**Hand-over after the visit to the hire firm**

They rent feed and indexing units to machine shops and want a new AC servo motor for them: flange-mounted, with built-in position feedback. Units come back knocked about. Their depot wants to change a damaged connector or the feedback unit in half an hour, without drawing the rotor.

**Output**
- 0.3 kW: 2.84 N m continuous, 7.2 N m peak, 2,000 rpm at most.
- Their amplifier gives three phases, 200 V class, 3 A continuous and 7.5 A peak.
- 490 N across the middle of the shaft end plus 98 N thrust. Bearings to last 20,000 hours.

**Fit**
- Machine pad 130 mm square, with a 110 H7 register and four M10 bolts with 20 mm washers on a 145 circle, put in from the motor's side. Inside the register there is 15 mm of free depth.
- The coupling clamps a plain 14 h6 shaft end, 28 long, whose tip is 46 ahead of the pad.
- Behind the pad: 255 mm long, no wider than the pad, 120 mm above the axis. One person lifts it, so 10 kg at most.
- Existing cables hang from above: power on a size 18-10 MIL-DTL-5015 plug, feedback on a 20-29.
- The amplifier reads 2,048 lines, an index and three pole tracks as RS-422 pairs, and supplies 5 V.

**Surroundings**
- 0 to 40 °C, still air, coolant splash and chips. They ask for IP54. The shaft end runs in a coupling housing that is dry on most machines.
- Winding within class B (130 °C) to IEC 60034-1.

**Business**
- 3,000 a year, at a works cost of 260 euros or less.
- We have our own winding room, machine shop, grinding, presses, laser, welding and paint line. Outside we can call on foundries, forges, moulders, extruders, gear cutters, platers, sheet-metal firms and board assemblers.

**Design reasoning**

## What the duty asks of shaft and winding

300 W at 2.84 N m is about 1,000 rpm. The amplifier's 3 A and 7.5 A call for close to 1.0 N m per ampere with a warm motor.

The side load acts 42.5 mm ahead of the front bearing's middle, and the bearings stand 154.5 mm apart. The front bearing therefore carries 490 × 197 / 154.5 = 625 N, and the rear one 135 N. At the root of the 14 mm shaft end, bending is 490 × 14 / 269 = 25 MPa and peak torsion 7,200 / 539 = 13 MPa. Doubled for the notch at the R1 fillet, they combine to √(50² + 3 × 26²) = 67 MPa. C45 bears some 300 MPa in rotating bending and takes that easily.

## Four choices that set the layout

| Question | Taken | Rejected | Why it loses |
|---|---|---|---|
| Magnets | Ferrite arcs | Neodymium | With up to twice the gap field the core could be up to 32 mm shorter, but the ferrite motor already fits the 255 mm, and neodymium costs several times as much |
| Housing metal | Aluminium | Cast iron | About 2.2 kg of housing would become 5.9 kg, and the motor about 12 kg against 10 |
| Frame | Extruded | Die-cast | Over 138 mm, 1.5° of draft is 3.6 mm a side to bore away |
| Encoder | On its own bearings, held by a leaf spring | Disc on the shaft, reader on the shield | Shaft and housing shift by up to 0.43 mm, more than the 0.4 mm optical gap |

The power receptacle raises a fifth question. Screwed straight onto the roof, 64.5 mm above the axis, its 7 mm barrel would end at 57.5 mm. The taped coil ends reach 56.5 mm, which leaves no room for leads. A hollow block lifts it by 22.1 mm.

## Torque from ferrite

The magnets are 6.45 mm thick. A 0.4 mm glass wrap and 0.6 mm of air lie between them and the stator, so the gap field is about 0.4 / (1 + 1.0 / 6.45) = 0.35 T. A 64 mm stack with a 75 mm bore carries 12 coils of 72 turns, four in series per phase. I estimate 1.0 N m/A warm, to be tested. That means 2.84 A continuous and 7.2 A peak. At 2,000 rpm the line voltage induced is √3 × 0.333 × 209 = 121 V, inside the 200 V class.

With 24 slots, cogging repeats every 15°. The magnets lie in two rows turned 7.5° apart, so the main ripple of one row opposes that of the other.

## Getting the heat out

Each phase holds 318 g of 0.75 mm wire, which is 80 m and 4.4 Ω at 120 °C. At 2.84 A the copper loses 3 × 2.84² × 4.4 = 106 W. The stator is 0.18 mm larger than its bore, and the frame is shrunk on at 150 °C. A rise of 91 K, to the 111 °C reckoned below, opens the aluminium by 116 × 11e-6 × 91 = 0.12 mm relative to the steel, and the widest H7 bore takes 0.035 mm. That leaves 0.03 mm, so the heat path stays tight.

The outside of frame, rear shield and cover, grooves included, is about 0.16 m². At 12 W/m²K that gives a 55 K rise at the surface, with the winding hotter still. The machine's pad has to draw off some of the heat. In 40 °C air the housing can reach 95 °C, or 111 °C with the most seal friction that the current allows, and burn a hand. The pad's width leaves no room for a guard, so the rating plate carries a hot-surface sign with 25 mm sides, as is usual on servo motors.

## Bearings that last, and a shaft that stays forward

The front bearing locates the shaft and the rear one slides. Two nested wave washers push with 180 N, more than the 98 N thrust. With both adding up, a 6205 sees P = 0.56 × 625 + 1.9 × 278 = 878 N. That gives (14,000 / 878)³ million turns, or 34,000 h at 2,000 rpm. A 6204 would pass too, with some 25,000 h; the larger size leaves more in hand for units that get knocked about. The rear bearing is a 6204. Both are sealed, standard sizes that a depot can buy anywhere.

A plate behind the front bearing clamps its outer ring against the shield. Its two screws go in from the front, since the rotor core blocks the way from behind.

## An encoder that ignores end play

Carrier, bearings, disc, optics and board form one unit, built and tested on the bench. Its hub slides on the shaft's 10 mm stub and is held by one M4 screw. The leaf spring bends with 0.3 mm of end play and 0.13 mm of frame growth (170 × 11e-6 × 70), and keeps the carrier from turning. At the 32 mm track radius, 2,048 lines have a pitch of 98 µm.

## How each piece is made

| Piece | Material | Process | What it asks of the shape |
|---|---|---|---|
| Frame | 6063-T6 | Extruded, sawn, bored, tapped, painted | One section throughout |
| Shields, encoder cover, power block, encoder carrier | A380 | Die-cast, machined at the fits | Draft, 0.6 mm stock on most machined faces |
| Laminations | M400-50A | Progressive die, welded, ground | Weld notches below the rim |
| Slot liners, wedges | PET | Film cut and folded; profile sawn | Constant section |
| Shaft | C45 | Turned, ground | Centres at both ends |
| Rotor core | C45 | Turned, drilled | Plain ring |
| Magnet spacers, dust ring | PBT-GF30 | Injection-moulded | Straight pull |
| Encoder hub | Stainless 303 | Turned, ground | Journals for two fits |
| Retainer plate | S235 | Laser-cut, tapped, zinc-plated | Flat |
| Tether | Stainless 301 | Laser-cut | Flat |
| Rating plate | 1050-H14 | Laser-cut and marked | Flat |
| Cover gasket | NBR | Die-cut | Flat |
| Encoder board | FR4 | Etched, placed | One round board |

At 3,000 a year the dies for castings and mouldings pay back. Retainer plate and tether, one of each a motor, stay on the laser and need no die. Bearings, magnets, receptacles, the other seals, the hot-surface sign, optics, wire and screws are bought.

## Leads with length to spare

The 18 AWG phase leads coil inside the block, so their crimped contacts click in while the receptacle is held 30 mm off. A fourth lead earths the frame. Block and receptacle stand metal to metal, with O-rings in rebates. The 15-wire encoder harness doubles back in the cover and plugs into the board with the cover 60 mm off.

## Assembly and depot work

1. Wind and varnish the stator, then shrink the frame on.
2. Build the rotor, with both bearings and the front shield, and press in the shaft seal over a cone that covers the shaft's step.
3. Screw on the rear shield, guide the rotor in and tighten the front shield.
4. Fit earth lug, block and power receptacle.
5. Slide on the encoder, screw down its tether, align the disc with current in the winding and tighten the hub screw.
6. Plug in the harness and close the cover.

To change the encoder, the depot undoes four cover screws, one plug, the hub screw and the two screws that hold the tether to the rear shield. The rotor stays in. A damaged power receptacle comes off with four screws and its contacts unclip; a feedback one is changed with its harness, on the opened cover.

## Check against the brief

- **Torque and current:** to be tested; estimated at 2.84 A and 7.2 A before friction, for which the amplifier leaves 0.16 A and 0.3 A. Should that not do, the core must grow into the 24 mm of length still free.
- **2,000 rpm:** the induced voltage allows it, but the drop across the winding has yet to be added; to be tested.
- **Shaft loads:** met by calculation.
- **20,000 h:** to be tested. Fatigue allows 34,000 h at the front bearing, but the grease is sealed in for life and runs warm, so it may give out first. Its life at 95 to 111 °C is still to be reckoned, and may call for bearings with high-temperature grease.
- **Pad, register, shaft end:** met in the model, but the washers' room is still to be confirmed. The washers clear the frame's corners by 0.6 mm when centred on their bolts, and by under 0.4 mm when pushed inwards, so the extrusion's corners need a close tolerance, which the extruder must confirm, or else milling. The seal boss reaches 11.5 mm into the register's 15.
- **Room:** met; 231 mm behind the pad, 130 wide, 108.6 above the axis.
- **10 kg:** met, at 8.5 kg.
- **Cables:** the 18-10 and 20-29 receptacles face upwards, as asked. That the existing cables use the same contacts as the model isn't shown; the hire firm's wiring list is needed.
- **Feedback signals:** missed so far. The comparators and line drivers that turn the detector's signals into RS-422 pairs still have to be worked out, and the model's board does not have them. The optical gap may lie between 0.15 and 0.5 mm without a shim; signal strength is to be tested.
- **IP54:** to be tested. Without a seal the shaft would pass an open gap of (26 − 24.9) / 2 = 0.55 mm a side, and a rubber lip would run dry on most of these machines. A 25 × 40 × 7 seal with a PTFE lip, which bears dry running, closes the gap; the 24.9 mm neck lies within the 25 h11 (24.87 to 25.00 mm) that such a seal asks for. Tightness, friction and wear are to be tested: the amplifier's 3 A leave 3 × 1.0 − 2.84 = 0.16 N m for friction, and the shaft, unhardened in the model, must be hardened under the lip to the 45 HRC or more that DIN 3760 asks for. The housing's other joints are sealed and to be tested, but the feedback receptacle's class A is not a sealed one; class E or R must replace it. The power receptacle's class isn't stated yet, and it must be ordered as a sealed one too.
- **Class B at 40 °C:** to be tested, and the tightest point. The shaft seal's friction adds some heat: 0.16 N m, the most that the current allows, makes 0.16 × 105 = 17 W at 1,000 rpm and takes the copper to 3 × 3² × 4.4 = 119 W. Without help from the pad, the housing would then reach 40 + 136 / (0.16 × 12) = 111 °C. Polyester in the slots rules out running hotter, and there is no thermal sensor. From housing to copper that leaves 130 − 111 = 19 K, so the pad's share has to be worked out before release, with a longer core if it is too small and a sensor if the amplifier cannot guard the winding.
- **Half-hour repair:** to be tested. A changed encoder must be aligned again, so the depot needs a current source.
- **260 euros:** not costed; pieces, dies and hours have to be added up first. Ferrite, the extruded frame, the solid rotor core, polyester insulation and laser-cut plates serve it.

There is no brake, so the motor does not hold a hanging load without power: on an upright feed unit the slide could drop and crush a hand. The lettering on the rating plate therefore bars the motor from such units unless the slide has a brake of its own that holds it without power, and the instructions must say the same. It stays open which of the hire firm's units stand upright and whether they have that brake; we must ask.

design.py (build123d, millimetres) builds the pieces and their assembly, and ends with product, the parts list, where each made piece names the folder of its shop programs. Its other words: bodies: what moves as one, the first standing still; joins: how the copies of a body hold; joints: a tree, each at 0 in the pose drawn; flexible: thin and springy; cables: drawn only; order: each copy with the way it comes from, and how far; show: about six seconds of the product at work; stands: false if it is held, hung or bolted down; mounted: what a wall, door or bench holds; in_place: wound, tied or threaded where it sits; yearly: how many are made in a year; spec: the ratings, loads, sizes and flows of such a product; drives: what moves each axis; tools: tool points with their payload. Part 1 of 3:

FILE: design.py
"""Flange-mounted AC servo motor, 0.3 kW, 200 V, 8 poles, with an optical encoder."""

import functools
import math

from build123d import *

# Pieces on the axis are built along +z, which points rearward, with +y up. A name that ends in _AT is a distance behind the mounting face.

# Castings and fits
STOCK = 0.6  # on cast faces that are machined
DRAFT_OUT = 0.75
DRAFT_IN = 1.5
LEAD = 0.5  # lead-in chamfers
SLIP = 0.05  # a shield's spigot is this much under its bore, H7/f6
GASKET = 1.0
GASKET_SET = 0.8  # squeezed by a fifth
TAP_PITCH = {3: 0.5, 4: 0.7, 5: 0.8, 6: 1.0}
CLEARANCE = {3: 3.4, 4: 4.5, 5: 5.5, 6: 6.6}

# Front shield
FLANGE = 130
FLANGE_T = 12
FLANGE_CORNER = 20
AXIS_HEIGHT = FLANGE / 2
BOLT_CIRCLE = 145
BOLT_HOLE = 12  # for M10 bolts
PILOT_D = 109.98  # 110 h7
PILOT_H = 6
PILOT_BORE = 102
DISH_H = 4
FRONT_WEB = 4.5
BOSS_D = 47
BOSS_H = 11.5
SEAL_D = 40  # takes a 25 x 40 x 7 lip seal to DIN 3760
SEAL_DEPTH = 8
SEAL_BORE, SEAL_T = 25, 7  # nominal; the free lip is narrower and presses on the shaft
SHAFT_HOLE = 26
POCKET_W = 16
POCKET_FROM = 35
POCKET_DEPTH = 5.5
POCKET_ANGLE = 30
DIMPLE_D = 4.5
DIMPLE_R = 42.5
DIMPLE_DEPTH = 1.3
SHIELD_SCREW_R = 66
SHIELD_SCREW_ANGLE = 30
SHIELD_SCREW_LEN = 16
COUNTERBORE_D = 12
COUNTERBORE_DEPTH = 6.5
RETAINER_SCREW_R = 33
RETAINER_SCREW_LEN = 30
RETAINER_SEAL = (5.7, 10, 1)  # bonded seal: bore, outside, thickness
FRONT_HUB_D = 62
FLANGE_RIM, FLANGE_FLOOR = 2.6, 4.5  # the flange is cored out from behind
BOLT_SEAT_D, SCREW_BOSS_D = 21, 15  # the seat takes an ISO 7089 washer for M10
CORNER_CORE, CORNER_CORE_D = (60.4, 42.8), 4.5  # lightens the metal between seat and boss
SHOULDER_BORE = 44  # bears on the outer ring alone

# Spigots of both shields
REGISTER_D = 117
REGISTER_DEPTH = 8
SPIGOT_LEN = 7
SPIGOT_BORE = 109
O_RING_BORE = 114
O_RING_CORD = 1.5
O_GROOVE_D = 114.7
O_GROOVE_W = 2
O_GROOVE_FROM = 2
DOWEL_D = 3
DOWEL_LEN = 10
CLOCK_PIN = (-17, 60)
CLOCK_PIN_PROUD = 3
CLOCK_HOLE = 3.9  # cored, with room for the casting's scatter

# Bearings: bore, outside, width, outside of the inner ring, ball, depth of the race, balls
FRONT_BEARING = (25, 52, 15, 33.6, 7.9, 1.3, 9)  # 6205
REAR_BEARING = (20, 47, 14, 28.6, 7.9, 1.3, 9)  # 6204
FRONT_BEARING_AT = 3
REAR_BEARING_AT = 158
JOURNAL_OVER = 0.01  # k5
RETAINER_AT = FRONT_BEARING_AT + FRONT_BEARING[2]
RETAINER_PINCH = 0.15  # the outer ring stands proud of its hub even at its least width
RETAINER_T = 6.35
RETAINER_EAR_D = 10
RETAINER_BOSS_D = 12.5
WAVE = WAVE_OD, WAVE_ID, WAVE_T, WAVE_HIGH = 46.6, 39.2, 0.6, 2.2  # 3.9 high when free, 90 N as fitted
WAVES = 2  # nested; their 180 N keep the shaft forward against its rated 98 N
WAVE_SHIM = (39, 46.8, 0.3)  # keeps the crests off the aluminium
WAVE_AT = REAR_BEARING_AT + REAR_BEARING[2]
WAVE_SHIM_AT = WAVE_AT + WAVE_HIGH + (WAVES - 1) * WAVE_T
CLIP_T, CLIP_GROOVE_D, CLIP_GROOVE_W = 1.2, 23.9, 1.3  # DIN 471, 25 x 1.2
CLIP_SHAPE = (4.4, 3, 2, 4, 4.2)  # height of the lugs, back, plier holes, width of a lug, gap

# Frame, and the outline that rear shield and cover continue
FRAME_AT = FLANGE_T
FRAME_LEN = 138
HALF = 64.5  # axis to the flats
LOBE = 38.5  # half the width of a flat
RELIEF = 49  # where the corner's slope begins; it clears the 20 mm washer of a mounting bolt
SEAM = 0.8  # the chamfer that marks the joint with the rear shield
GROOVE_W = 5
GROOVES = ((4, 2.5), (11, 3), (20, 5), (27, 7.5), (34, 11))  # distance from the middle, depth
GROOVE_SHALLOW = 2.5  # over the screws
PLATFORM = 24.5  # half the width of the smooth roof
EXTRUDED_BORE = 114.5
FRAME_THREAD = 13
PLATE_W, PLATE_LEN, PLATE_T = 44, 76, 0.46
PLATE_AT = 60
SIGN_SIDE, SIGN_T, SIGN_AT = 25, 0.2, 80  # hot-surface sign on the rating plate

# Stator
STATOR_AT = 47
STATOR_D = 116
STATOR_SHRINK = 0.18  # the frame goes on at 150 C; at 100 C the widest H7 bore is still 0.04 tight, which holds 300 N m and 5 kN
STATOR_BORE = 75
SHEET = 0.5
SHEETS = 128
STACK = SHEET * SHEETS
LOCK_AT, LOCK_LEN = STATOR_AT + STACK / 2, 8  # a set screw under the rating plate enters the keyway and clocks the stack while the frame cools
KEYWAY_W, KEYWAY_FLOOR = 5.3, 56
SLOTS = 24
SLOT_ANGLE = 360 / SLOTS
TOOTH_W = 3.6
SLOT_MOUTH = 2.6
SLOT_FROM = 38.7
SLOT_CORNER = 0.3
SLOT_TO = 50.5
WELD_NOTCHES = 6
WELD_NOTCH_D = 3
LINER_T = 0.25
LINER_CUFF = 2
WEDGE_T, WEDGE_BEND, WEDGE_LEG = 0.5, 0.4, 3.6  # a U inside the liner: 3.5 of creepage from copper to iron
COIL_SPAN = 3  # slots
COIL_END_ANGLE = 28  # half the arc of a coil's end
COIL_END_BORE = 85  # the wedges slide in beneath it
COIL_NOTCH_R, COIL_NOTCH_ANGLE = 51.1, 16  # where an outer end turn passes the sides of two inner coils
OUTER_TIER = (2.5, 18.5, 56)  # from and to beyond the core, outer radius; 74 mm2 in each tier, half of it wire
INNER_TIER = (19, 28, 51.2)
PAPER_T, PAPER_FROM = 0.24, 0.3  # phase paper round each end turn, lapped over the liners' cuffs
TAPE_T, TAPE_ANGLE = 0.25, 2  # laces the tiers together over every second tooth, and bands the outer tier

# Rotor
POLES = 8
ROTOR_LEN = 72
ROTOR_AT = STATOR_AT + (STACK - ROTOR_LEN) / 2
CORE_D = 60
CORE_BORE = 30
CORE_PRESS = 0.05
GLUE = 0.05
MAGNET_D = 73
MAGNET_ANGLE = 36
MAGNET_LEN = 35.8
STAGGER = 7.5
WRAP_T = 0.4
SPACER_D, SPACER_BORE, SPACER_T = 70, 50, 2  # a ring on each end of the core, with a finger between each two magnets
FINGER_T, FINGER_LEN, FINGER_PLAY = 2.4, 10, 0.2  # play in degrees, 0.1 mm a side
PEG_R, PEG_D, PEG_LEN, PEG_HOLE = 27, 2.4, 3, 2.5  # half the stagger off a pole's middle, so that one ring serves both rows
PUTTY_D, PUTTY_T, PUTTY_R = 7, 2.5, 21

# Shaft
TIP_AT = -46
END_D = 14  # h6
END_LEN = 28
END_CHAMFER = 0.7
END_FILLET = 1
NECK_D = 24.9  # the front bearing slips over it; within 25 h11 for the seal's lip
CENTRE_D, CENTRE_PILOT, CENTRE_DEPTH = 4.5, 2, 5  # 60 degree centre hole
FRONT_SHOULDER_D = 31
COLLAR_D, COLLAR_LEN = 34, 8
REAR_SHOULDER_D = 27
TAIL_D = 17
STUB_D, STUB_LEN, STUB_AT = 10, 18, 180
STUB_PLAY = 0.02
STUB_THREAD = 9
STUB_CENTRE_D = 5.5

# Rear shield
REAR_AT = FRAME_AT + FRAME_LEN
REAR_LEN = 41
REAR_WEB = 4.5
WALL = 3.4  # from the outline to the open ends of shield and cover
REAR_SCREW = (56, 30)
REAR_SCREW_SEAT = 7
REAR_SCREW_LEN = 16
REAR_THREAD = 10.5
REAR_SEAL = (4.5, 7, 1)  # the screws pass outside the O-ring
COVER_SCREW = (60, -34)
COVER_SCREW_LEN = 40
COVER_THREAD = 10
COVER_PIN_X = 60.5
COVER_PIN_PROUD = 4
COVER_PIN_HOLE = 3.2
POST_D = 7.5
PIN_POST_D, PIN_BOSS_D = 6, 7
SCREW_PAD_D = 13
CARRIER_POST_D, CARRIER_POST_LEN = 6.5, 32
REAR_HUB_D = 56
REAR_HUB_LEN = 28
REAR_HUB_BORE = 28.8
REAR_SEAT_DEPTH = WAVE_SHIM_AT + WAVE_SHIM[2] - REAR_AT
REAR_SEAT_PLAY = 0.02  # the outer ring slides
RIB_T = 3.5

# Encoder cover
COVER_AT = REAR_AT + REAR_LEN + GASKET_SET
COVER_LEN = 39
COVER_SHOULDER = 31
COVER_FACET = 61  # axis to the slanted sides of the octagonal end
COVER_END_T = 3
COVER_HOLE = 5.7  # cored, narrowing rearward to clear an M4 screw
PAD_TOP = 69.5
PAD_W = 39
PAD_FOOT_W = 43
PAD_HOLE = 29.5
PAD_T = 7.4
PAD_THREAD = 5
SIGNAL_AT = COVER_AT + COVER_LEN / 2

# Power block
POWER_AT = 126
BLOCK_W = 39.5
BLOCK_H = 21.3
BLOCK_FOOT_W = 42
BLOCK_FOOT_H = 6.3
BLOCK_CORNER = 3
BLOCK_BLEND = 1
LAND_W, LAND_H, LAND_CORNER = 35.5, 0.8, 4  # bare metal under the receptacle's flange
BLOCK_TOP = BLOCK_H + LAND_H
BLOCK_BORE = 28.6
BLOCK_HOLE = 5  # cored, narrowing downward to clear an M3 screw
BLOCK_RING_BORE, REBATE_D, REBATE_DEPTH = 29, 32.2, 1.15  # the foot stands on bare metal, which earths the block, round an O-ring
SHELL_RING_BORE, SHELL_REBATE_D = 27, 30.2  # so does the receptacle, which the screws draw down solid on the land
POWER_WASHER = (3.2, 6, 0.4)  # serrated, captive on its screw; it bites through the shell's finish
BLOCK_THREAD = 5.8  # blind, since the screws pass outside the O-ring
BLOCK_SCREW_LEN = 30
BUSH_AT = POWER_AT + 6
BUSH_D, BUSH_BORE, BUSH_LEN, BUSH_RIM = 12, 10, 7.5, 1
EARTH_X, EARTH_AT = -5, POWER_AT - 7.5
EARTH_WASHER = (4.3, 8, 0.5)
TAG_ON = HALF + EARTH_WASHER[2]
TAG_HOLE, TAG_RING, TAG_T, TAG_BEND, TAG_TAIL, TAG_W, TAG_EYE, TAG_ANGLE = 4.3, 7, 0.3, 5.5, 8.5, 3.5, 1.6, 45

# Box receptacles to MIL-DTL-5015: flange, screw spacing, thread, bore, rear barrel, contact, length of the solder cups
POWER_SHELL = (34.9, 26.97, 28.575, 24.1, 25.4, 2.4, 0)  # size 18, 1 1/8-18 UNEF; its crimp contacts click in from behind
SIGNAL_SHELL = (38.1, 29.36, 31.75, 27.3, 28.6, 1.6, 4)  # size 20, 1 1/4-18 UNEF
SHELL_FLANGE_T = 3
SHELL_H = 19
SHELL_PITCH, SHELL_TURNS, SHELL_THREAD_DEPTH = 25.4 / 18, 10, 0.7
SHELL_BARREL = 7
SHELL_HOLE = 3.2
POWER_PIN_R = 5.7
POWER_PIN_ANGLES = (225, 135, 45, 315)  # A, B, C, D of insert 18-10 to MIL-STD-1651: clockwise from the key, seen from the mating face
POWER_PINS = [(POWER_PIN_R * math.cos(math.radians(a)), POWER_PIN_R * math.sin(math.radians(a))) for a in POWER_PIN_ANGLES]
SIGNAL_RINGS = ((8.5, "ABCDEFGHJKLM", range(0, 360, 30)), (4.2, "NPRST", (0, 65, 130, -130, -65)))  # insert 20-29 to MIL-STD-1651: radius, letters, degrees clockwise from the key
SIGNAL_PINS = {letter: (-r * math.sin(math.radians(a)), -r * math.cos(math.radians(a))) for r, letters, angles in SIGNAL_RINGS for letter, a in zip(letters, angles)}

# Encoder. It rides on the shaft's stub on two bearings of its own, and a leaf spring keeps it from turning,
# so that the shaft's end play (0.3) and the frame's growth (0.13) bend the spring and leave the optical gap as it is.
ENCODER_SCREW_R = 44
TETHER_AT = REAR_AT + CARRIER_POST_LEN
TETHER_T, TETHER_BEAM = 0.38, 1.6  # four beams: about 5 N/mm along the axis, 300 N/mm across it, 2000 N m a radian about it
TETHER_R = 23  # to the carrier's pads
TETHER_WINDOW, TETHER_WINDOW_LENS = 5, (40, 44)  # inside the beams to the shield and to the carrier
TETHER_EAR_D, TETHER_BORE = 8, 24
TETHER_PAD_D, TETHER_THREAD = 7, 6.5
ENCODER_BEARING = (15, 24, 5, 17.9, 2.4, 0.4, 14)  # F6802ZZ with C3 clearance, which keeps play in the pressed ring when the hub is warm
ENCODER_FLANGE_D, ENCODER_FLANGE_T = 26, 1.1
ENCODER_WAVE = (18.6, 15.3, 0.25, 1)  # outside, bore, sheet, height; 1.9 high when free, 25 N as fitted
HUB_CLIP_T, HUB_GROOVE_D, HUB_GROOVE_W = 1, 14.3, 1.1  # DIN 471, 15 x 1
HUB_CLIP_SHAPE = (3.6, 2.2, 1.7, 3.4, 3.3)
CARRIER_AT = TETHER_AT + TETHER_T
CARRIER_D, CARRIER_T, CARRIER_LEN = 95, 4.5, 14.6
CARRIER_FACE_AT = CARRIER_AT + CARRIER_LEN
CARRIER_BOSS_D, CARRIER_BOSS_FROM = 30, 2
CARRIER_BORE = ENCODER_BEARING[1] + 0.02  # the outer rings are set with retaining compound
CARRIER_RECESS_D, CARRIER_RECESS = 28, 2.4
CARRIER_SCREW_LEN = 8
CARRIER_THREAD = 8.5
NOTCH_W = 7  # in carrier and board, for the key of the carrier's screws
WIRE_NOTCH_W, WIRE_NOTCH_R, WIRE_NOTCH_ANGLE = 5, 45, 295
ENCODER_FRONT_AT = CARRIER_AT + CARRIER_BOSS_FROM - ENCODER_FLANGE_T  # the flanged faces of the two bearings
ENCODER_REAR_AT = CARRIER_FACE_AT - CARRIER_RECESS + ENCODER_FLANGE_T
HUB_CLIP_AT = ENCODER_FRONT_AT - ENCODER_WAVE[3] - HUB_CLIP_T
TRACK_R = 32
EMITTER_D, EMITTER_LEN, EMITTER_RIM_D, EMITTER_RIM_T, EMITTER_LEADS, EMITTER_PITCH = 4.7, 3.6, 5.4, 0.4, 3, 2.54  # TO-18
EMITTER_HOLE = 4.8
EMITTER_BOSS = (9.5, 15)  # at its tip and its root
LIGHT_WAY = (5.5, 9)  # a cored cone from emitter to lens
LENS_D, LENS_EDGE, LENS_T = 10, 1.45, 3.25  # the emitter lies in its focus: a beam 7.5 across, parallel within 1.5 degrees
LENS_DEPTH = 4.1
MASK_D, MASK_T, MASK_DEPTH = 12, 1, 0.5  # its nest centres it; it is turned by its free rim until A and B lie 90 degrees apart, then glued
NEST_PLAY = 0.05
OPTICAL_GAP = 0.4  # 0.15 to 0.5 once the preload has taken up the bearings' play; a feeler gauge reaches it until the dust ring goes on
DISC_D = 72
DISC_T = 1.5
DISC_AT = CARRIER_FACE_AT - MASK_DEPTH + MASK_T + OPTICAL_GAP
HUB_D = 16
HUB_LEN = 21
HUB_LEAD = 0.3  # lead-ins for the encoder's bearings
HUB_FLANGE_D = 24.5
HUB_FLANGE_T = 1.5
HUB_SHOULDER_D = 17.5  # bears on the inner ring alone
HUB_SEAT = DISC_AT - STUB_AT
HUB_BORE_DEPTH = STUB_LEN + 0.5
HUB_JOURNALS = (ENCODER_BEARING[0] - 0.01, ENCODER_BEARING[0] + 0.005)  # the front ring slides, g5; the rear one is pressed on, k5
SPANNER_R, SPANNER_HOLE, SPANNER_DEPTH = 5.9, 1.6, 1.2  # a pin spanner aligns the disc through the board's bore
STANDOFF_ANGLE = 30
STANDOFF_LEN, STANDOFF_STUD, STANDOFF_AF, STANDOFF_DEPTH = 6, 6, 5.5, 4.5
BOARD_AT = CARRIER_FACE_AT + STANDOFF_LEN
BOARD_D = 96
BOARD_T = 1.6
BOARD_BORE = 14
BOARD_HOLE = 3.2
BOARD_PIN_ANGLES = (60, 250)  # two dowels locate the board, and let it seat one way only
BOARD_PIN_LEN, BOARD_PIN_PROUD, BOARD_PIN_HOLE = 12, 8, 3.1
DETECTOR = (7.5, 10.3, 2.3)  # wide SOIC-16, JEDEC MS-013; its cells are 0.5 larger than the mask's windows
DETECTOR_LIFT, DETECTOR_SPAN, DETECTOR_PITCH, DETECTOR_LEAD = 0.2, 10.3, 1.27, (0.4, 0.25)
RING_BORE = 77
RING_WALL = 1.8
RING_H = STANDOFF_LEN - 0.3
RING_EAR_T = 2
RING_EAR_D = 7
RING_ANGLE = 90
SOCKET_Y = 24
SOCKET = (17.9, 5, 6)  # JST PHD, 2 x 8
SOCKET_PITCH = 2
SOCKET_DRILL = 0.75
SOCKET_PINS = [((k // 2 - 3.5) * SOCKET_PITCH, (0.5 - k % 2) * SOCKET_PITCH) for k in range(16)]
EMITTER_SOCKET = (5.9, 4.5, 6)  # JST PH, 2 poles
EMITTER_SOCKET_PLACE = (15, -31)
EMITTER_SOCKET_PINS = [(side * SOCKET_PITCH / 2, 0) for side in (-1, 1)]
PLUG_TOP = 9

UP = (Align.CENTER, Align.CENTER, Align.MIN)
DOWN = (Align.CENTER, Align.CENTER, Align.MAX)


def polar(radius, angle):
    return radius * math.cos(math.radians(angle)), radius * math.sin(math.radians(angle))


def ring_of(count, radius, angle=0):
    return [polar(radius, angle + k * 360 / count) for k in range(count)]


def pinwheel(x, y):
    return [(x, y), (-y, x), (-x, -y), (y, -x)]


def lean(depth, angle):
    """How far a drafted face moves over a depth."""
    return depth * math.tan(math.radians(angle))


BOLT_HOLES = ring_of(4, BOLT_CIRCLE / 2, 45)
SHIELD_SCREWS = ring_of(4, SHIELD_SCREW_R, SHIELD_SCREW_ANGLE)
RETAINER_SCREWS = ring_of(2, RETAINER_SCREW_R)
REAR_SCREWS = pinwheel(*REAR_SCREW)
COVER_SCREWS = pinwheel(*COVER_SCREW)
COVER_PINS = ring_of(2, COVER_PIN_X)
CARRIER_SCREWS = ring_of(2, ENCODER_SCREW_R)
TETHER_SCREWS = ring_of(2, TETHER_R, 90)
RING_SCREWS = ring_of(3, ENCODER_SCREW_R, RING_ANGLE)
BOARD_PINS = [polar(ENCODER_SCREW_R, angle) for angle in BOARD_PIN_ANGLES]
OPTICS = (0, -TRACK_R)
PEG = polar(PEG_R, STAGGER / 2)
STANDOFFS = ring_of(3, ENCODER_SCREW_R, STANDOFF_ANGLE)
POWER_SCREWS = pinwheel(POWER_SHELL[1] / 2, POWER_SHELL[1] / 2)
SIGNAL_SCREWS = pinwheel(SIGNAL_SHELL[1] / 2, SIGNAL_SHELL[1] / 2)
SPIGOT_D = REGISTER_D - SLIP


def profile(points, rounds=()):
    """A half section (radius, z) to revolve about z; rounds: (point's index, radius)."""
    with BuildSketch(Plane.XZ) as section:
        with BuildLine():
            Polyline(points, close=True)
        make_face()
        for index, radius in rounds:
            fillet(section.vertices().sort_by_distance((*points[index], 0))[0], radius)
    return section.sketch


def sector(inner, outer, half_angle):
    """A piece of a ring about +x."""
    with BuildSketch() as arc:
        Circle(outer)
        Circle(inner, mode=Mode.SUBTRACT)
        Polygon((0, 0), polar(2 * outer, -half_angle), polar(2 * outer, half_angle), align=None, mode=Mode.INTERSECT)
    return arc.sketch


def sharp_corners(plan):
    """The vertices of a sketch at which its edges don't run on smoothly."""
    def ways(vertex):
        return [e.tangent_at(end) for e in plan.edges() for end in (0, 1) if (e.position_at(end) - Vector(vertex)).length < 1e-5]
    return [v for v in plan.vertices() if len(two := ways(v)) == 2 and abs(two[0].dot(two[1])) < 0.999]


def creases(body):
    """The edges of a body that run along z between faces that meet at an angle."""
    def normals(edge):
        return [face.normal_at(edge @ 0.5) for face in body.faces() if edge in face.edges()]
    return [e for e in body.edges() if e.bounding_box().size.Z > 1 and len(two := normals(e)) == 2 and two[0].dot(two[1]) < 0.99]


def outline_corners(inset=0):
    """The square with relieved corners that frame, rear shield and cover share."""
    half, lobe, relief = HALF - inset, LOBE - inset, RELIEF - inset * (math.sqrt(2) - 1)
    quarter = [(half, -lobe), (half, lobe), (relief, lobe), (lobe, relief)]
    return [pinwheel(*point)[k] for k in range(4) for point in quarter]


def outline(inset=0):
    with BuildSketch() as plan:
        Polygon(*outline_corners(inset), align=None)
        fillet(plan.vertices(), 1.5)
    return plan.sketch


def opening(inset=WALL):
    """The open end of rear shield and cover, with the posts for screws and dowels."""
    with BuildSketch() as plan:
        Polygon(*outline_corners(inset), align=None)
        for places, d in ((COVER_SCREWS, POST_D), (COVER_PINS, PIN_POST_D)):
            with Locations(*places):
                Circle(d / 2 + inset - WALL, mode=Mode.SUBTRACT)
        fillet(sharp_corners(plan), 2.2 + WALL - inset)
    return plan.sketch


def drafted(plan, start, end, angle):
    """A body that narrows from its plan at z = start to z = end."""
    with BuildPart() as body:
        extrude(Pos(0, 0, start) * plan, amount=end - start, taper=angle)
    return body.part


def core_pin(d, start, end, angle=2):
    """A tapered pin of the die, d across at z = start."""
    with BuildPart() as pin:
        revolve(profile([(0, start), (d / 2, start), (d / 2 - lean(abs(end - start), angle), end), (0, end)]), Axis.Z)
    return pin.part


def tapped(size, depth):
    """A blind tapped hole from z = 0 down, drilled two pitches deeper than its thread."""
    pitch = TAP_PITCH[size]
    core, bottom = (size - pitch) / 2, -depth - 2 * pitch
    with BuildPart() as hole:
        revolve(profile([(0, 0), (size / 2, 0), (size / 2, -depth), (core, -depth), (core, bottom), (0, bottom - 0.6 * core)]), Axis.Z)
    return hole.part


def drilled(d, depth):
    """A blind hole from z = 0 down, with the drill's point."""
    with BuildPart() as hole:
        revolve(profile([(0, 0), (d / 2, 0), (d / 2, -depth), (0, -depth - 0.3 * d)]), Axis.Z)
    return hole.part


def spigot_outline(face, way):
    """A shield's spigot from its root to its lead-in, with the O-ring's groove."""
    r, root = SPIGOT_D / 2, O_GROOVE_D / 2
    steps = [(r, 0), (r, O_GROOVE_FROM), (root, O_GROOVE_FROM), (root, O_GROOVE_FROM + O_GROOVE_W), (r, O_GROOVE_FROM + O_GROOVE_W), (r, SPIGOT_LEN - LEAD), (r - 2 * LEAD, SPIGOT_LEN + LEAD)]
    return [(radius, face + way * z) for radius, z in steps]


# ---------------------------------------------------------------- housing


def flange_coring():
    top, taper = FLANGE_T + STOCK, 3
    grow = 2 * lean(top - FLANGE_FLOOR, taper)
    with BuildSketch() as field:
        RectangleRounded(FLANGE - 2 * FLANGE_RIM, FLANGE - 2 * FLANGE_RIM, FLANGE_CORNER - FLANGE_RIM)
    with BuildSketch() as seat:
        SlotCenterToCenter(BOLT_SEAT_D, BOLT_SEAT_D + grow)
    with BuildSketch() as boss:  # runs on into the bolt's seat
        with Locations((0, SCREW_BOSS_D / 2)):
            SlotCenterToCenter(SCREW_BOSS_D, SCREW_BOSS_D + grow, rotation=90)
    with BuildSketch() as rib:
        Rectangle(PIN_BOSS_D + grow, 2 * PIN_BOSS_D)
    with BuildPart() as coring:
        add(drafted(field.sketch, top, FLANGE_FLOOR, taper))
        add(core_pin(SPIGOT_D + 2 * STOCK + 0.4 + grow, FLANGE_FLOOR, top, taper), mode=Mode.SUBTRACT)
        with PolarLocations((BOLT_CIRCLE + BOLT_SEAT_D) / 2, 4, 45):
            add(drafted(seat.sketch, FLANGE_FLOOR, top, taper), mode=Mode.SUBTRACT)
        with PolarLocations(0, 4), Locations(SHIELD_SCREWS[0]):
            add(drafted(boss.sketch, FLANGE_FLOOR, top, taper), mode=Mode.SUBTRACT)
        with Locations(CLOCK_PIN):
            add(drafted(rib.sketch, FLANGE_FLOOR, top, taper), mode=Mode.SUBTRACT)
        fillet(creases(coring), 0.9)
        fillet(coring.edges().group_by(Axis.Z)[0], 0.6)
        with Locations(*pinwheel(*CORNER_CORE)):
            add(core_pin(CORNER_CORE_D, top, FLANGE_FLOOR, taper))
    return coring.part


@functools.cache
def front_shield_casting():
    floor, hub_top, end = FRONT_WEB - DISH_H, RETAINER_AT + STOCK, FLANGE_T + SPIGOT_LEN
    seal_floor, seat = SEAL_DEPTH - BOSS_H - STOCK, FRONT_BEARING[1] / 2 - STOCK / 2
    hole, seal, pilot, spigot = SHAFT_HOLE / 2 - STOCK, SEAL_D / 2 - STOCK, PILOT_D / 2 + STOCK, SPIGOT_D / 2 + STOCK
    section = [
        (hole, seal_floor), (seal - 0.5, seal_floor), (seal, -BOSS_H), (BOSS_D / 2, -BOSS_H), (BOSS_D / 2 + 1, -DISH_H),  # seal boss
        (PILOT_BORE / 2 - 0.2, -DISH_H), (PILOT_BORE / 2, -PILOT_H - STOCK), (pilot - 0.2, -PILOT_H - STOCK), (pilot, -STOCK),  # dish and pilot
        (spigot, -STOCK), (spigot, FLANGE_T + STOCK), (spigot - 0.25, end), (SPIGOT_BORE / 2, end), (SPIGOT_BORE / 2 - 0.6, 5), (51, floor),
        (FRONT_HUB_D / 2 + 0.8, floor), (FRONT_HUB_D / 2, hub_top), (seat, hub_top), (seat - 0.6, FRONT_BEARING_AT + STOCK),
        (SHOULDER_BORE / 2, FRONT_BEARING_AT + STOCK), (SHOULDER_BORE / 2 - 0.3, floor), (hole + 0.3, floor),
    ]
    with BuildSketch() as flange:
        RectangleRounded(FLANGE, FLANGE, FLANGE_CORNER)
        Circle(SPIGOT_D / 2 - 1, mode=Mode.SUBTRACT)
    with BuildSketch() as pocket:
        add(sector(POCKET_FROM, PILOT_BORE / 2 - 0.4, 30))
        Rectangle(FLANGE, POCKET_W, mode=Mode.INTERSECT)
        fillet(pocket.vertices(), 1.2)
    with BuildSketch() as pad:
        add(sector(FRONT_HUB_D / 2 - 2, SPIGOT_BORE / 2 + 1, 40))
        Rectangle(FLANGE, POCKET_W + 6, mode=Mode.INTERSECT)
    with BuildPart() as casting:
        revolve(profile(section, [(1, 0.8), (3, 1), (4, 2), (13, 2), (14, 2), (15, 1.5), (18, 0.8), (20, 0.8)]), Axis.Z)
        add(drafted(flange.sketch, -STOCK, FLANGE_T + STOCK, 1.5))
        add(flange_coring(), mode=Mode.SUBTRACT)
        with PolarLocations(0, 3, POCKET_ANGLE):
            add(drafted(pad.sketch, floor - 1, floor + 3.3, 5))  # backs each pocket
            add(drafted(pocket.sketch, -DISH_H, POCKET_DEPTH - DISH_H, 4), mode=Mode.SUBTRACT)
        with Locations(*[(x, y, POCKET_DEPTH - DISH_H) for x, y in ring_of(3, DIMPLE_R, POCKET_ANGLE)]):
            Cone(DIMPLE_D / 2, 0.4, DIMPLE_DEPTH, align=UP, mode=Mode.SUBTRACT)
        with Locations(*RETAINER_SCREWS):
            add(core_pin(RETAINER_BOSS_D, floor - 1, hub_top, 1.5))
            add(core_pin(CLEARANCE[5] + 1.2, hub_top, -DISH_H, 1.5), mode=Mode.SUBTRACT)
        with Locations(*BOLT_HOLES):
            add(core_pin(BOLT_HOLE - STOCK, FLANGE_T + STOCK, -STOCK), mode=Mode.SUBTRACT)
        with Locations(*SHIELD_SCREWS):
            add(core_pin(COUNTERBORE_D - STOCK, -STOCK, COUNTERBORE_DEPTH - STOCK, 3), mode=Mode.SUBTRACT)
            add(core_pin(CLEARANCE[6] - STOCK, FLANGE_T + STOCK, COUNTERBORE_DEPTH - STOCK, 3), mode=Mode.SUBTRACT)
        with Locations(CLOCK_PIN):
            add(core_pin(CLOCK_HOLE, FLANGE_T + STOCK, FLANGE_T - CLOCK_PIN_PROUD - 0.5, 2), mode=Mode.SUBTRACT)
    return casting.part


def make_front_shield():
    far, seat, hub_top, seal_floor = FLANGE, FRONT_BEARING[1] / 2, RETAINER_AT - RETAINER_PINCH, SEAL_DEPTH - BOSS_H
    pilot, seal = PILOT_D / 2, SEAL_D / 2
    face = [(far, 0), (pilot, 0), (pilot, LEAD - PILOT_H), (pilot - LEAD, -PILOT_H), (PILOT_BORE / 2 - 1, -PILOT_H), (PILOT_BORE / 2 - 1, -BOSS_H), (far, -BOSS_H)]
    back = [(far, FLANGE_T), *spigot_outline(FLANGE_T, 1), (far, FLANGE_T + SPIGOT_LEN + LEAD)]
    bores = [
        (0, -BOSS_H), (seal + LEAD, -BOSS_H), (seal, LEAD - BOSS_H), (seal, seal_floor), (SHAFT_HOLE / 2, seal_floor), (SHAFT_HOLE / 2, FRONT_BEARING_AT),
        (seat, FRONT_BEARING_AT), (seat, hub_top - LEAD), (seat + LEAD, hub_top), (42, hub_top), (42, hub_top + 2), (0, hub_top + 2),
    ]
    with BuildPart() as shield:
        add(front_shield_casting())
        for cut in (face, back, bores):
            revolve(profile(cut), Axis.Z, mode=Mode.SUBTRACT)
        with Locations(*BOLT_HOLES):
            Hole(BOLT_HOLE / 2)
        with Locations(*SHIELD_SCREWS):
            Hole(CLEARANCE[6] / 2)
            Cylinder(COUNTERBORE_D / 2, COUNTERBORE_DEPTH, align=UP, mode=Mode.SUBTRACT)
    return shield.part


@functools.cache
def frame_section():
    with BuildSketch() as section:
        Polygon(*outline_corners(), align=None)
        for side in range(4):
            for offset, depth in GROOVES:
                if side == 1 and offset < PLATFORM:
                    continue
                for y in (offset, -offset):
                    deep = GROOVE_SHALLOW if y > PLATFORM else depth
                    with Locations(Rot(0, 0, 90 * side) * Pos(HALF, y)):
                        Rectangle(2 * deep, GROOVE_W, mode=Mode.SUBTRACT)
        fillet(section.vertices(), 0.6)
        Circle(EXTRUDED_BORE / 2, mode=Mode.SUBTRACT)
    return section.sketch


STATOR_SEAT = (STATOR_AT - FRAME_AT - 2, STATOR_AT - FRAME_AT + STACK)  # from the frame's front end
BLOCK_TAPS = [(x, POWER_AT - FRAME_AT + z) for x, z in POWER_SCREWS]  # x, z
ROOF_HOLES = [(-EARTH_X, EARTH_AT - FRAME_AT, 4), (0, LOCK_AT - FRAME_AT, 5), (0, BUSH_AT - FRAME_AT, BUSH_D)]  # earth screw, stator screw, leads


def frame_seam():
    """What a chamfer round the outline takes off the frame's rear end."""
    with BuildPart() as seam:
        with Locations((0, 0, FRAME_LEN)):
            Box(2 * FLANGE, 2 * FLANGE, 2 * SEAM, align=DOWN)
        for z, inset in ((FRAME_LEN - 2 * SEAM, -SEAM), (FRAME_LEN, SEAM)):
            with BuildSketch(Plane.XY.offset(z)):
                Polygon(*outline_corners(inset), align=None)
        loft(ruled=True, mode=Mode.SUBTRACT)
    return seam.part


def make_frame():
    register, seat, rear = REGISTER_D / 2, STATOR_D / 2, FRAME_LEN - REGISTER_DEPTH
    bore = [
        (0, 0), (register + LEAD, 0), (register, 3 * LEAD), (register, STATOR_SEAT[0]), (seat, STATOR_SEAT[0] + 3 * LEAD), (seat, STATOR_SEAT[1]),
        (1, STATOR_SEAT[1]), (1, rear), (register, rear), (register, FRAME_LEN - 3 * LEAD), (register + LEAD, FRAME_LEN), (0, FRAME_LEN),
    ]
    front, back = Plane(origin=(0, 0, 0), x_dir=(1, 0, 0), z_dir=(0, 0, -1)), Plane.XY.offset(FRAME_LEN)
    with BuildPart() as frame:
        extrude(frame_section(), amount=FRAME_LEN)
        revolve(profile(bore), Axis.Z, mode=Mode.SUBTRACT)
        add(frame_seam(), mode=Mode.SUBTRACT)
        with Locations(*[front * Pos(x, -y) for x, y in SHIELD_SCREWS]):
            add(tapped(6, FRAME_THREAD), mode=Mode.SUBTRACT)
        with Locations(*[back * Pos(x, y) for x, y in REAR_SCREWS]):
            add(tapped(4, REAR_THREAD), mode=Mode.SUBTRACT)
        with Locations(front * Pos(CLOCK_PIN[0], -CLOCK_PIN[1]), back * Pos(*CLOCK_PIN)):
            add(drilled(DOWEL_D, DOWEL_LEN - CLOCK_PIN_PROUD + 1), mode=Mode.SUBTRACT)
        with Locations(*[Pos(x, HALF, z) * Rot(-90, 0, 0) for x, z in BLOCK_TAPS]):
            add(tapped(3, BLOCK_THREAD), mode=Mode.SUBTRACT)
        for x, z, d in ROOF_HOLES:
            with Locations(Pos(x, HALF, z) * Rot(-90, 0, 0)):
                Cylinder(d / 2, HALF / 4, align=DOWN, mode=Mode.SUBTRACT)
    return frame.part


@functools.cache
def rear_shield_casting():
    top, post_top, spigot = REAR_LEN + STOCK, CARRIER_POST_LEN + STOCK, SPIGOT_D / 2 + STOCK
    seat, hole, depth = REAR_BEARING[1] / 2 - STOCK / 2, REAR_HUB_BORE / 2, REAR_SEAT_DEPTH - STOCK
    grow = lean(post_top - REAR_WEB + 1, DRAFT_IN)
    with BuildSketch() as hub:  # bearing hub, with a rib to each of the encoder's posts
        Circle(REAR_HUB_D / 2 + grow)
        with Locations(*CARRIER_SCREWS):
            Circle(CARRIER_POST_D / 2 + grow)
        with PolarLocations(ENCODER_SCREW_R / 2, len(CARRIER_SCREWS)):
            Rectangle(ENCODER_SCREW_R, RIB_T + grow)
        fillet(sharp_corners(hub), 1.5)
    with BuildPart() as casting:
        add(drafted(outline(), -STOCK, top, DRAFT_OUT))
        add(drafted(opening(), top, REAR_WEB, DRAFT_IN), mode=Mode.SUBTRACT)
        fillet(casting.faces().filter_by(Plane.XY).sort_by(Axis.Z)[1].edges(), 1)
        add(drafted(hub.sketch, REAR_WEB - 1, post_top, DRAFT_IN))
        add(core_pin(2 * ENCODER_SCREW_R - TETHER_EAR_D - 2, post_top + 1, REAR_HUB_LEN, 5), mode=Mode.SUBTRACT)  # only the posts reach the tether
        with Locations(*REAR_SCREWS):
            add(core_pin(SCREW_PAD_D, REAR_WEB - 1, REAR_SCREW_SEAT, 5))
            add(core_pin(CLEARANCE[4] + 0.5, -STOCK, REAR_SCREW_SEAT), mode=Mode.SUBTRACT)
        with Locations(CLOCK_PIN):
            add(core_pin(PIN_BOSS_D, REAR_WEB - 1, REAR_SCREW_SEAT - 1, 5))
            add(core_pin(CLOCK_HOLE, -STOCK, CLOCK_PIN_PROUD + 0.5), mode=Mode.SUBTRACT)
        revolve(profile([(SPIGOT_BORE / 2 - 0.5, 0), (SPIGOT_BORE / 2 - 0.5, -STOCK), (SPIGOT_BORE / 2, -SPIGOT_LEN), (spigot - 0.25, -SPIGOT_LEN), (spigot, -STOCK), (spigot, 0)]), Axis.Z)
        revolve(profile([(0, -STOCK), (seat, -STOCK), (seat - lean(depth, 1.8), depth), (hole, depth), (hole - 0.4, REAR_HUB_LEN), (0, REAR_HUB_LEN)], [(2, 0.8)]), Axis.Z, mode=Mode.SUBTRACT)
    return casting.part


def make_rear_shield():
    far, seat = FLANGE, (REAR_BEARING[1] + REAR_SEAT_PLAY) / 2
    front = [(far, 0), *spigot_outline(0, -1), (far, -SPIGOT_LEN - LEAD)]
    bores = [
        (0, -2), (seat + 2 * LEAD, -2), (seat + 2 * LEAD, -STOCK), (seat, 2 * LEAD - STOCK), (seat, REAR_SEAT_DEPTH), (1, REAR_SEAT_DEPTH), (1, CARRIER_POST_LEN),
        (CARRIER_D / 2 + 2, CARRIER_POST_LEN), (CARRIER_D / 2 + 2, REAR_LEN), (far, REAR_LEN), (far, REAR_LEN + 2), (0, REAR_LEN + 2),
    ]
    with BuildPart() as shield:
        add(rear_shield_casting())
        for cut in (front, bores):
            revolve(profile(cut), Axis.Z, mode=Mode.SUBTRACT)
        with Locations(*[(x, y, REAR_LEN) for x, y in COVER_SCREWS]):
            add(tapped(4, COVER_THREAD), mode=Mode.SUBTRACT)
        with Locations(*[(x, y, REAR_LEN) for x, y in COVER_PINS]):
            add(drilled(DOWEL_D, DOWEL_LEN - COVER_PIN_PROUD + 1), mode=Mode.SUBTRACT)
        with Locations(*[(x, y, CARRIER_POST_LEN) for x, y in CARRIER_SCREWS]):
            add(tapped(3, CARRIER_THREAD), mode=Mode.SUBTRACT)
    return shield.part


def corners_off(facet, start, end):
    """All that lies outside four drafted facets at 45 degrees, from z = start to z = end."""
    with BuildSketch() as diamond:
        Rectangle(2 * facet, 2 * facet, rotation=45)
    with BuildPart() as corners:
        with Locations((0, 0, start)):
            Box(2 * FLANGE, 2 * FLANGE, end - start, align=UP)
        add(drafted(diamond.sketch, start, end, 3), mode=Mode.SUBTRACT)
    return corners.part


@functools.cache
def cover_room():
    floor = COVER_LEN - COVER_END_T
    with BuildSketch() as under_pad:
        with Locations((0, PAD_TOP - PAD_T)):
            RectangleRounded(PAD_W, 2 * PAD_T, 2.5, align=(Align.CENTER, Align.MAX))
    with BuildPart() as room:
        loft([Pos(0, 0, z) * opening(WALL + lean(z + STOCK, DRAFT_IN)) for z in (-STOCK, floor)], ruled=True)
        add(corners_off(COVER_FACET - 5, COVER_SHOULDER - COVER_END_T, COVER_LEN), mode=Mode.SUBTRACT)
        fillet(room.faces().sort_by(Axis.Z)[-1].edges(), 1)
        add(drafted(under_pad.sketch, -STOCK, floor - 1, DRAFT_IN))
    return room.part


def pad_core():  # the side core for the receptacle's hole
    with BuildPart() as core:
        with Locations(Pos(0, 0, COVER_LEN / 2) * Rot(-90, 0, 0)):
            add(core_pin(PAD_HOLE + 1.5, PAD_TOP + 5, HALF - 10, 3))
    return core.part


@functools.cache
def cover_casting():
    rise = PAD_TOP + STOCK + lean(COVER_LEN, DRAFT_OUT)
    flare = (PAD_FOOT_W - PAD_W) / 2 / (PAD_TOP - HALF)
    with BuildSketch() as pad:
        Polygon(*[(side * (PAD_W / 2 + 0.5 + flare * (PAD_TOP - y)), y) for side, y in ((1, HALF - 2), (1, rise), (-1, rise), (-1, HALF - 2))], align=None)
    with BuildPart() as casting:
        add(drafted(outline(), -STOCK, COVER_LEN, DRAFT_OUT))
        add(corners_off(COVER_FACET, COVER_SHOULDER, COVER_LEN), mode=Mode.SUBTRACT)
        add(drafted(pad.sketch, -STOCK, COVER_LEN, DRAFT_OUT))
        with Locations(*COVER_SCREWS):
            add(core_pin(COVER_HOLE, -STOCK, COVER_SHOULDER, 1.2), mode=Mode.SUBTRACT)
        add(cover_room(), mode=Mode.SUBTRACT)
        add(pad_core(), mode=Mode.SUBTRACT)
    return casting.part


def make_encoder_cover():
    with BuildPart() as cover:
        add(cover_casting())
        split(bisect_by=Plane.XY, keep=Keep.TOP)
        split(bisect_by=Plane(origin=(0, PAD_TOP, 0), z_dir=(0, -1, 0)), keep=Keep.TOP)
        with Locations(*[Pos(x, y) * Rot(180, 0, 0) for x, y in COVER_PINS]):
            add(drilled(COVER_PIN_HOLE, COVER_PIN_PROUD + 1), mode=Mode.SUBTRACT)
        with Locations(*[Pos(x, PAD_TOP, COVER_LEN / 2 + z) * Rot(-90, 0, 0) for x, z in SIGNAL_SCREWS]):
            add(tapped(3, PAD_THREAD), mode=Mode.SUBTRACT)
    return cover.part


@functools.cache
def block_casting():
    with BuildSketch() as foot:
        RectangleRounded(BLOCK_FOOT_W, BLOCK_FOOT_W, BLOCK_CORNER + 0.5)
    with BuildSketch() as tower:
        RectangleRounded(BLOCK_W, BLOCK_W, BLOCK_CORNER)
    with BuildSketch() as land:
        RectangleRounded(LAND_W, LAND_W, LAND_CORNER)
    with BuildPart() as casting:
        add(drafted(foot.sketch, -STOCK, BLOCK_FOOT_H, 6))
        add(drafted(tower.sketch, BLOCK_FOOT_H, BLOCK_H, 1.5))
        fillet(casting.edges().group_by(Axis.Z)[-1], BLOCK_BLEND)
        add(drafted(land.sketch, BLOCK_H, BLOCK_TOP + STOCK, 8))
        add(core_pin(BLOCK_BORE, -STOCK, BLOCK_TOP + STOCK), mode=Mode.SUBTRACT)
        with Locations(*POWER_SCREWS):
            add(core_pin(BLOCK_HOLE, BLOCK_TOP + STOCK, -STOCK, 1.8), mode=Mode.SUBTRACT)
    return casting.part


def make_power_block():
    with BuildPart() as block:
        add(block_casting())
        Box(2 * BLOCK_W, 2 * BLOCK_W, BLOCK_TOP, align=UP, mode=Mode.INTERSECT)
        Cylinder(REBATE_D / 2, REBATE_DEPTH, align=UP, mode=Mode.SUBTRACT)
        with Locations((0, 0, BLOCK_TOP)):
            Cylinder(SHELL_REBATE_D / 2, REBATE_DEPTH, align=DOWN, mode=Mode.SUBTRACT)
    return block.part


def make_cover_gasket():
    with BuildPart() as gasket:
        with BuildSketch():
            add(outline(0.6))
            add(opening(WALL + 0.6), mode=Mode.SUBTRACT)
            with Locations(*COVER_SCREWS):
                Circle(CLEARANCE[4] / 2, mode=Mode.SUBTRACT)
            with Locations(*COVER_PINS):
                Circle(CLEARANCE[3] / 2, mode=Mode.SUBTRACT)
        extrude(amount=GASKET)
    return gasket.part


def make_rating_plate():
    with BuildPart() as plate:
        with BuildSketch():
            RectangleRounded(PLATE_W, PLATE_LEN, 2)
        extrude(amount=PLATE_T)
    return plate.part


def make_retainer_plate():
    with BuildPart() as plate:
        with BuildSketch() as plan:
            Circle(FRONT_HUB_D / 2)
            SlotCenterToCenter(2 * RETAINER_SCREW_R, RETAINER_EAR_D)
            fillet([v for v in plan.vertices() if abs(v.X) < FRONT_HUB_D / 2], 2.5)
            Circle(SHOULDER_BORE / 2, mode=Mode.SUBTRACT)
        extrude(amount=RETAINER_T)
        with Locations(*RETAINER_SCREWS):
            Hole(5 / 2)
    return plate.part


# ---------------------------------------------------------------- stator

FLANK = math.radians(SLOT_ANGLE / 2)
SLOT_CENTRE = (SLOT_TO + TOOTH_W / 2) / (1 + math.sin(FLANK))  # of the slot's round bottom
SLOT_ROUND = SLOT_TO - SLOT_CENTRE
LINER_FROM = SLOT_FROM + SLOT_CORNER
LINER_LEG = (SLOT_CENTRE - SLOT_ROUND * math.sin(FLANK) - LINER_FROM) / math.cos(FLANK)
LINER_LEN = STACK + 2 * LINER_CUFF
WEDGE_INSET = LINER_T + 0.01


def half_slot(inset, x):
    """Half the width between the flanks of a slot."""
    return x * math.tan(FLANK) - (TOOTH_W / 2 + inset) / math.cos(FLANK)


def slot(inset, start, corner=0):
    """A slot between parallel teeth, along +x from x = start, with a round bottom."""
    radius = SLOT_ROUND - inset
    x, y, narrow = SLOT_CENTRE - radius * math.sin(FLANK), radius * math.cos(FLANK), half_slot(inset, start)
    with BuildSketch() as plan:
        with BuildLine():
            Polyline((x, y), (start, narrow), (start, -narrow), (x, -y))
            ThreePointArc((x, -y), (SLOT_TO - inset, 0), (x, y))
        make_face()
        if corner:
            fillet(plan.vertices().group_by(Axis.X)[0], corner)
    return plan.sketch


@functools.cache
def slot_punch():
    with BuildSketch() as punch:
        add(slot(0, SLOT_FROM, SLOT_CORNER))
        with Locations((STATOR_BORE / 2, 0)):
            Rectangle(4, SLOT_MOUTH)
    return punch.sketch


WELD_PLACES = ring_of(WELD_NOTCHES, (STATOR_D + 1) / 2, SLOT_ANGLE / 2)


def keyway_punch():
    with BuildSketch() as punch:
        with Locations((0, KEYWAY_FLOOR)):
            RectangleRounded(KEYWAY_W, 3, 0.3, align=(Align.CENTER, Align.MIN))
    return punch.sketch


def make_lamination():
    with BuildPart() as lamination:
        with BuildSketch():
            Circle((STATOR_D + STATOR_SHRINK) / 2)
            Circle(STATOR_BORE / 2, mode=Mode.SUBTRACT)
            with PolarLocations(0, SLOTS):
                add(slot_punch(), mode=Mode.SUBTRACT)
            with Locations(*WELD_PLACES):
                Circle(WELD_NOTCH_D / 2, mode=Mode.SUBTRACT)  # the weld beads lie below the rim
            add(keyway_punch(), mode=Mode.SUBTRACT)
        extrude(amount=SHEET)
    return lamination.part


def make_slot_liner():
    with BuildPart() as liner:
        with BuildSketch():
            add(slot(0, LINER_FROM))
            add(slot(LINER_T, SLOT_FROM), mode=Mode.SUBTRACT)
        extrude(amount=LINER_LEN)
    return liner.part


def make_slot_wedge():
    with BuildPart() as wedge:
        with BuildSketch():
            add(slot(WEDGE_INSET, SLOT_FROM, WEDGE_BEND + WEDGE_T))
            add(slot(WEDGE_INSET + WEDGE_T, SLOT_FROM + WEDGE_T, WEDGE_BEND), mode=Mode.SUBTRACT)
            with Locations((SLOT_FROM + WEDGE_LEG, 0)):
                Rectangle(SLOT_TO, SLOT_TO, align=(Align.MIN, Align.CENTER), mode=Mode.SUBTRACT)
        extrude(amount=LINER_LEN)
    return wedge.part


@functools.cache
def coil_side():
    """The room that liner and wedge leave in a slot."""
    with BuildSketch() as side:
        add(slot(WEDGE_INSET + WEDGE_T + 0.01, SLOT_FROM + WEDGE_T, WEDGE_BEND))
        add(slot(LINER_T + 0.02, SLOT_FROM + WEDGE_LEG + 0.05))
    return side.sketch


def coil_sides(plan, start, end):
    with BuildPart() as sides:
        with BuildSketch(Plane.XY.offset(start)):
            with PolarLocations(0, 2, -COIL_SPAN * SLOT_ANGLE / 2, 2 * COIL_SPAN * SLOT_ANGLE):
                add(plan)
        extrude(amount=end - start)
    return sides.part


def end_turn(tier, grow=0):
    """A coil's end beyond the core's face at z = 0, grown all round by what covers it."""
    start, end, outer = tier
    with BuildPart() as turn:
        with BuildSketch(Plane.XY.offset(start - grow)) as plan:
            add(sector(COIL_END_BORE / 2, outer, COIL_END_ANGLE))
            if tier == OUTER_TIER:  # bent out over the yoke, round the sides of the other tier
                add(sector(1, COIL_NOTCH_R, COIL_NOTCH_ANGLE), mode=Mode.SUBTRACT)
            fillet(plan.vertices(), 2.6)
            if grow:
                offset(amount=grow)
        extrude(amount=end - start + 2 * grow)
        fillet(turn.faces().filter_by(Plane.XY).edges(), 2.2 + grow)
    return turn.part


def coil(tier):
    """Two sides in their slots, and an end turn beyond each face of the core."""
    reach = (tier[0] + tier[1]) / 2  # the 72 turns as one body
    with BuildPart() as winding:
        add(coil_sides(coil_side(), -reach, STACK + reach))
        with Locations(Rot(180, 0, 0), Pos(0, 0, STACK)):
            add(end_turn(tier))
    return winding.part


def make_outer_coil():
    return coil(OUTER_TIER)

def make_inner_coil():
    return coil(INNER_TIER)


def phase_paper(tier):
    """Aramid paper wound round an end turn and down both sides: two layers lie wherever two phases cross."""
    reach, air = (tier[0] + tier[1]) / 2, 0.02
    with BuildPart() as paper:
        add(end_turn(tier, PAPER_T))
        add(coil_sides(slot(-PAPER_T, SLOT_FROM - PAPER_T, SLOT_CORNER + PAPER_T), PAPER_FROM, reach + PAPER_T))
        add(end_turn(tier, air), mode=Mode.SUBTRACT)
        add(coil_sides(slot(-air, SLOT_FROM - air, SLOT_CORNER + air), 0, reach + air), mode=Mode.SUBTRACT)
    return paper.part


def make_outer_phase_paper():
    return phase_paper(OUTER_TIER)


def make_inner_phase_paper():
    return phase_paper(INNER_TIER)


def make_coil_tape():
    bore, (start, step, outer), (_, end, inner) = COIL_END_BORE / 2, OUTER_TIER, INNER_TIER

    def loop(grow):
        return profile([(bore - grow, start - grow), (outer + grow, start - grow), (outer + grow, step + grow), (inner + grow, end + grow), (bore - grow, end + grow)])

    under = PAPER_T + 0.01
    with BuildPart() as tape:  # band and laces as one body
        revolve(loop(under + TAPE_T), Axis.Z)
        revolve(loop(under), Axis.Z, mode=Mode.SUBTRACT)
        with BuildSketch():
            with PolarLocations(0, SLOTS // 2, SLOT_ANGLE):
                add(sector(STATOR_BORE / 2, outer, SLOT_ANGLE - TAPE_ANGLE / 2))
        extrude(amount=2 * end, mode=Mode.SUBTRACT)
    return tape.part


# ---------------------------------------------------------------- rotor

SHAFT_END_AT = STUB_AT + STUB_LEN
CLIP_AT = FRONT_BEARING_AT - CLIP_T
SHAFT_STEPS = [  # diameter, from, to
    (END_D, TIP_AT, TIP_AT + END_LEN),
    (NECK_D, TIP_AT + END_LEN, FRONT_BEARING_AT - CLIP_GROOVE_W),
    (CLIP_GROOVE_D, FRONT_BEARING_AT - CLIP_GROOVE_W, FRONT_BEARING_AT),
    (FRONT_BEARING[0] + JOURNAL_OVER, FRONT_BEARING_AT, RETAINER_AT),
    (FRONT_SHOULDER_D, RETAINER_AT, ROTOR_AT - COLLAR_LEN),
    (COLLAR_D, ROTOR_AT - COLLAR_LEN, ROTOR_AT),
    (CORE_BORE + CORE_PRESS, ROTOR_AT, ROTOR_AT + ROTOR_LEN),
    (REAR_SHOULDER_D, ROTOR_AT + ROTOR_LEN, REAR_BEARING_AT),
    (REAR_BEARING[0] + JOURNAL_OVER, REAR_BEARING_AT, REAR_BEARING_AT + REAR_BEARING[2]),
    (TAIL_D, REAR_BEARING_AT + REAR_BEARING[2], STUB_AT),
    (STUB_D - STUB_PLAY, STUB_AT, SHAFT_END_AT),
]


def make_shaft():
    cone = (CENTRE_D - CENTRE_PILOT) / 2 * math.sqrt(3)
    with BuildPart() as shaft:
        revolve(profile([(0, TIP_AT), *[(d / 2, z) for d, start, end in SHAFT_STEPS for z in (start, end)], (0, SHAFT_END_AT)]), Axis.Z)
        rims = lambda *steps: [e for e in shaft.edges().filter_by(GeomType.CIRCLE) for d, z in steps if abs(e.radius - d / 2) < 1e-3 and abs(e.arc_center.Z - z) < 1e-3]
        chamfer(rims((END_D, TIP_AT)), END_CHAMFER)
        fillet(rims((END_D, TIP_AT + END_LEN)), END_FILLET)
        chamfer(rims(*[(d, start) for d, start, end in (SHAFT_STEPS[k] for k in (1, 4, 5))], *[(d, end) for d, start, end in SHAFT_STEPS[6:]]), LEAD)
        revolve(profile([(0, TIP_AT), (CENTRE_D / 2, TIP_AT), (CENTRE_PILOT / 2, TIP_AT + cone), (CENTRE_PILOT / 2, TIP_AT + CENTRE_DEPTH), (0, TIP_AT + CENTRE_DEPTH + 0.3 * CENTRE_PILOT)]), Axis.Z, mode=Mode.SUBTRACT)
        with Locations((0, 0, SHAFT_END_AT)):  # tapped centre hole
            add(tapped(4, STUB_THREAD), mode=Mode.SUBTRACT)
            Cone(0, STUB_CENTRE_D / 2, STUB_CENTRE_D / 2 * math.sqrt(3), align=DOWN, mode=Mode.SUBTRACT)
    return shaft.part


def make_rotor_core():
    with BuildPart() as core:
        with BuildSketch():
            Circle(CORE_D / 2)
            Circle(CORE_BORE / 2, mode=Mode.SUBTRACT)
        extrude(amount=ROTOR_LEN)
        chamfer(core.edges().filter_by(GeomType.CIRCLE), LEAD)
        with Locations(Pos(*PEG, 0) * Rot(180, 0, 0), Pos(*PEG, ROTOR_LEN)):
            add(drilled(PEG_HOLE, PEG_LEN + 0.5), mode=Mode.SUBTRACT)
    return core.part


def make_magnet_spacer():
    with BuildSketch() as finger:
        add(sector(CORE_D / 2 + 2 * GLUE, CORE_D / 2 + 2 * GLUE + FINGER_T, (360 / POLES - MAGNET_ANGLE) / 2 - FINGER_PLAY))
        fillet(finger.vertices(), 0.5)
    with BuildPart() as spacer:
        add(flat_ring(SPACER_BORE, SPACER_D, SPACER_T))
        with PolarLocations(0, POLES, 180 / POLES):
            add(drafted(finger.sketch, SPACER_T, SPACER_T + FINGER_LEN, 1))
        with Locations(PEG):
            add(core_pin(PEG_D, SPACER_T, SPACER_T + PEG_LEN))
    return spacer.part


def make_magnet():
    with BuildPart() as magnet:
        with BuildSketch() as plan:
            add(sector(CORE_D / 2 + GLUE, MAGNET_D / 2, MAGNET_ANGLE / 2))
            chamfer([v for v in plan.vertices() if math.hypot(v.X, v.Y) > MAGNET_D / 2 - 1 and abs(v.Y) > 1], 1.2)
        extrude(amount=MAGNET_LEN)
    return magnet.part


def make_magnet_wrap():
    with BuildPart() as wrap:
        with BuildSketch():
            Circle(MAGNET_D / 2 + WRAP_T)
            Circle(MAGNET_D / 2 + 0.02, mode=Mode.SUBTRACT)
        extrude(amount=ROTOR_LEN)
    return wrap.part


def make_balance_weight():
    with BuildPart() as weight:
        Cylinder(PUTTY_D / 2, PUTTY_T, align=UP)
        fillet(weight.edges().sort_by(Axis.Z)[-1], 2)
    return weight.part


# ---------------------------------------------------------------- encoder

HUB_GROOVE = (HUB_CLIP_AT - STUB_AT, HUB_CLIP_AT - STUB_AT + HUB_GROOVE_W)
HUB_SHOULDER = ENCODER_REAR_AT - STUB_AT
HUB_STEP = HUB_SHOULDER - ENCODER_BEARING[2] - 1  # where the rear journal begins
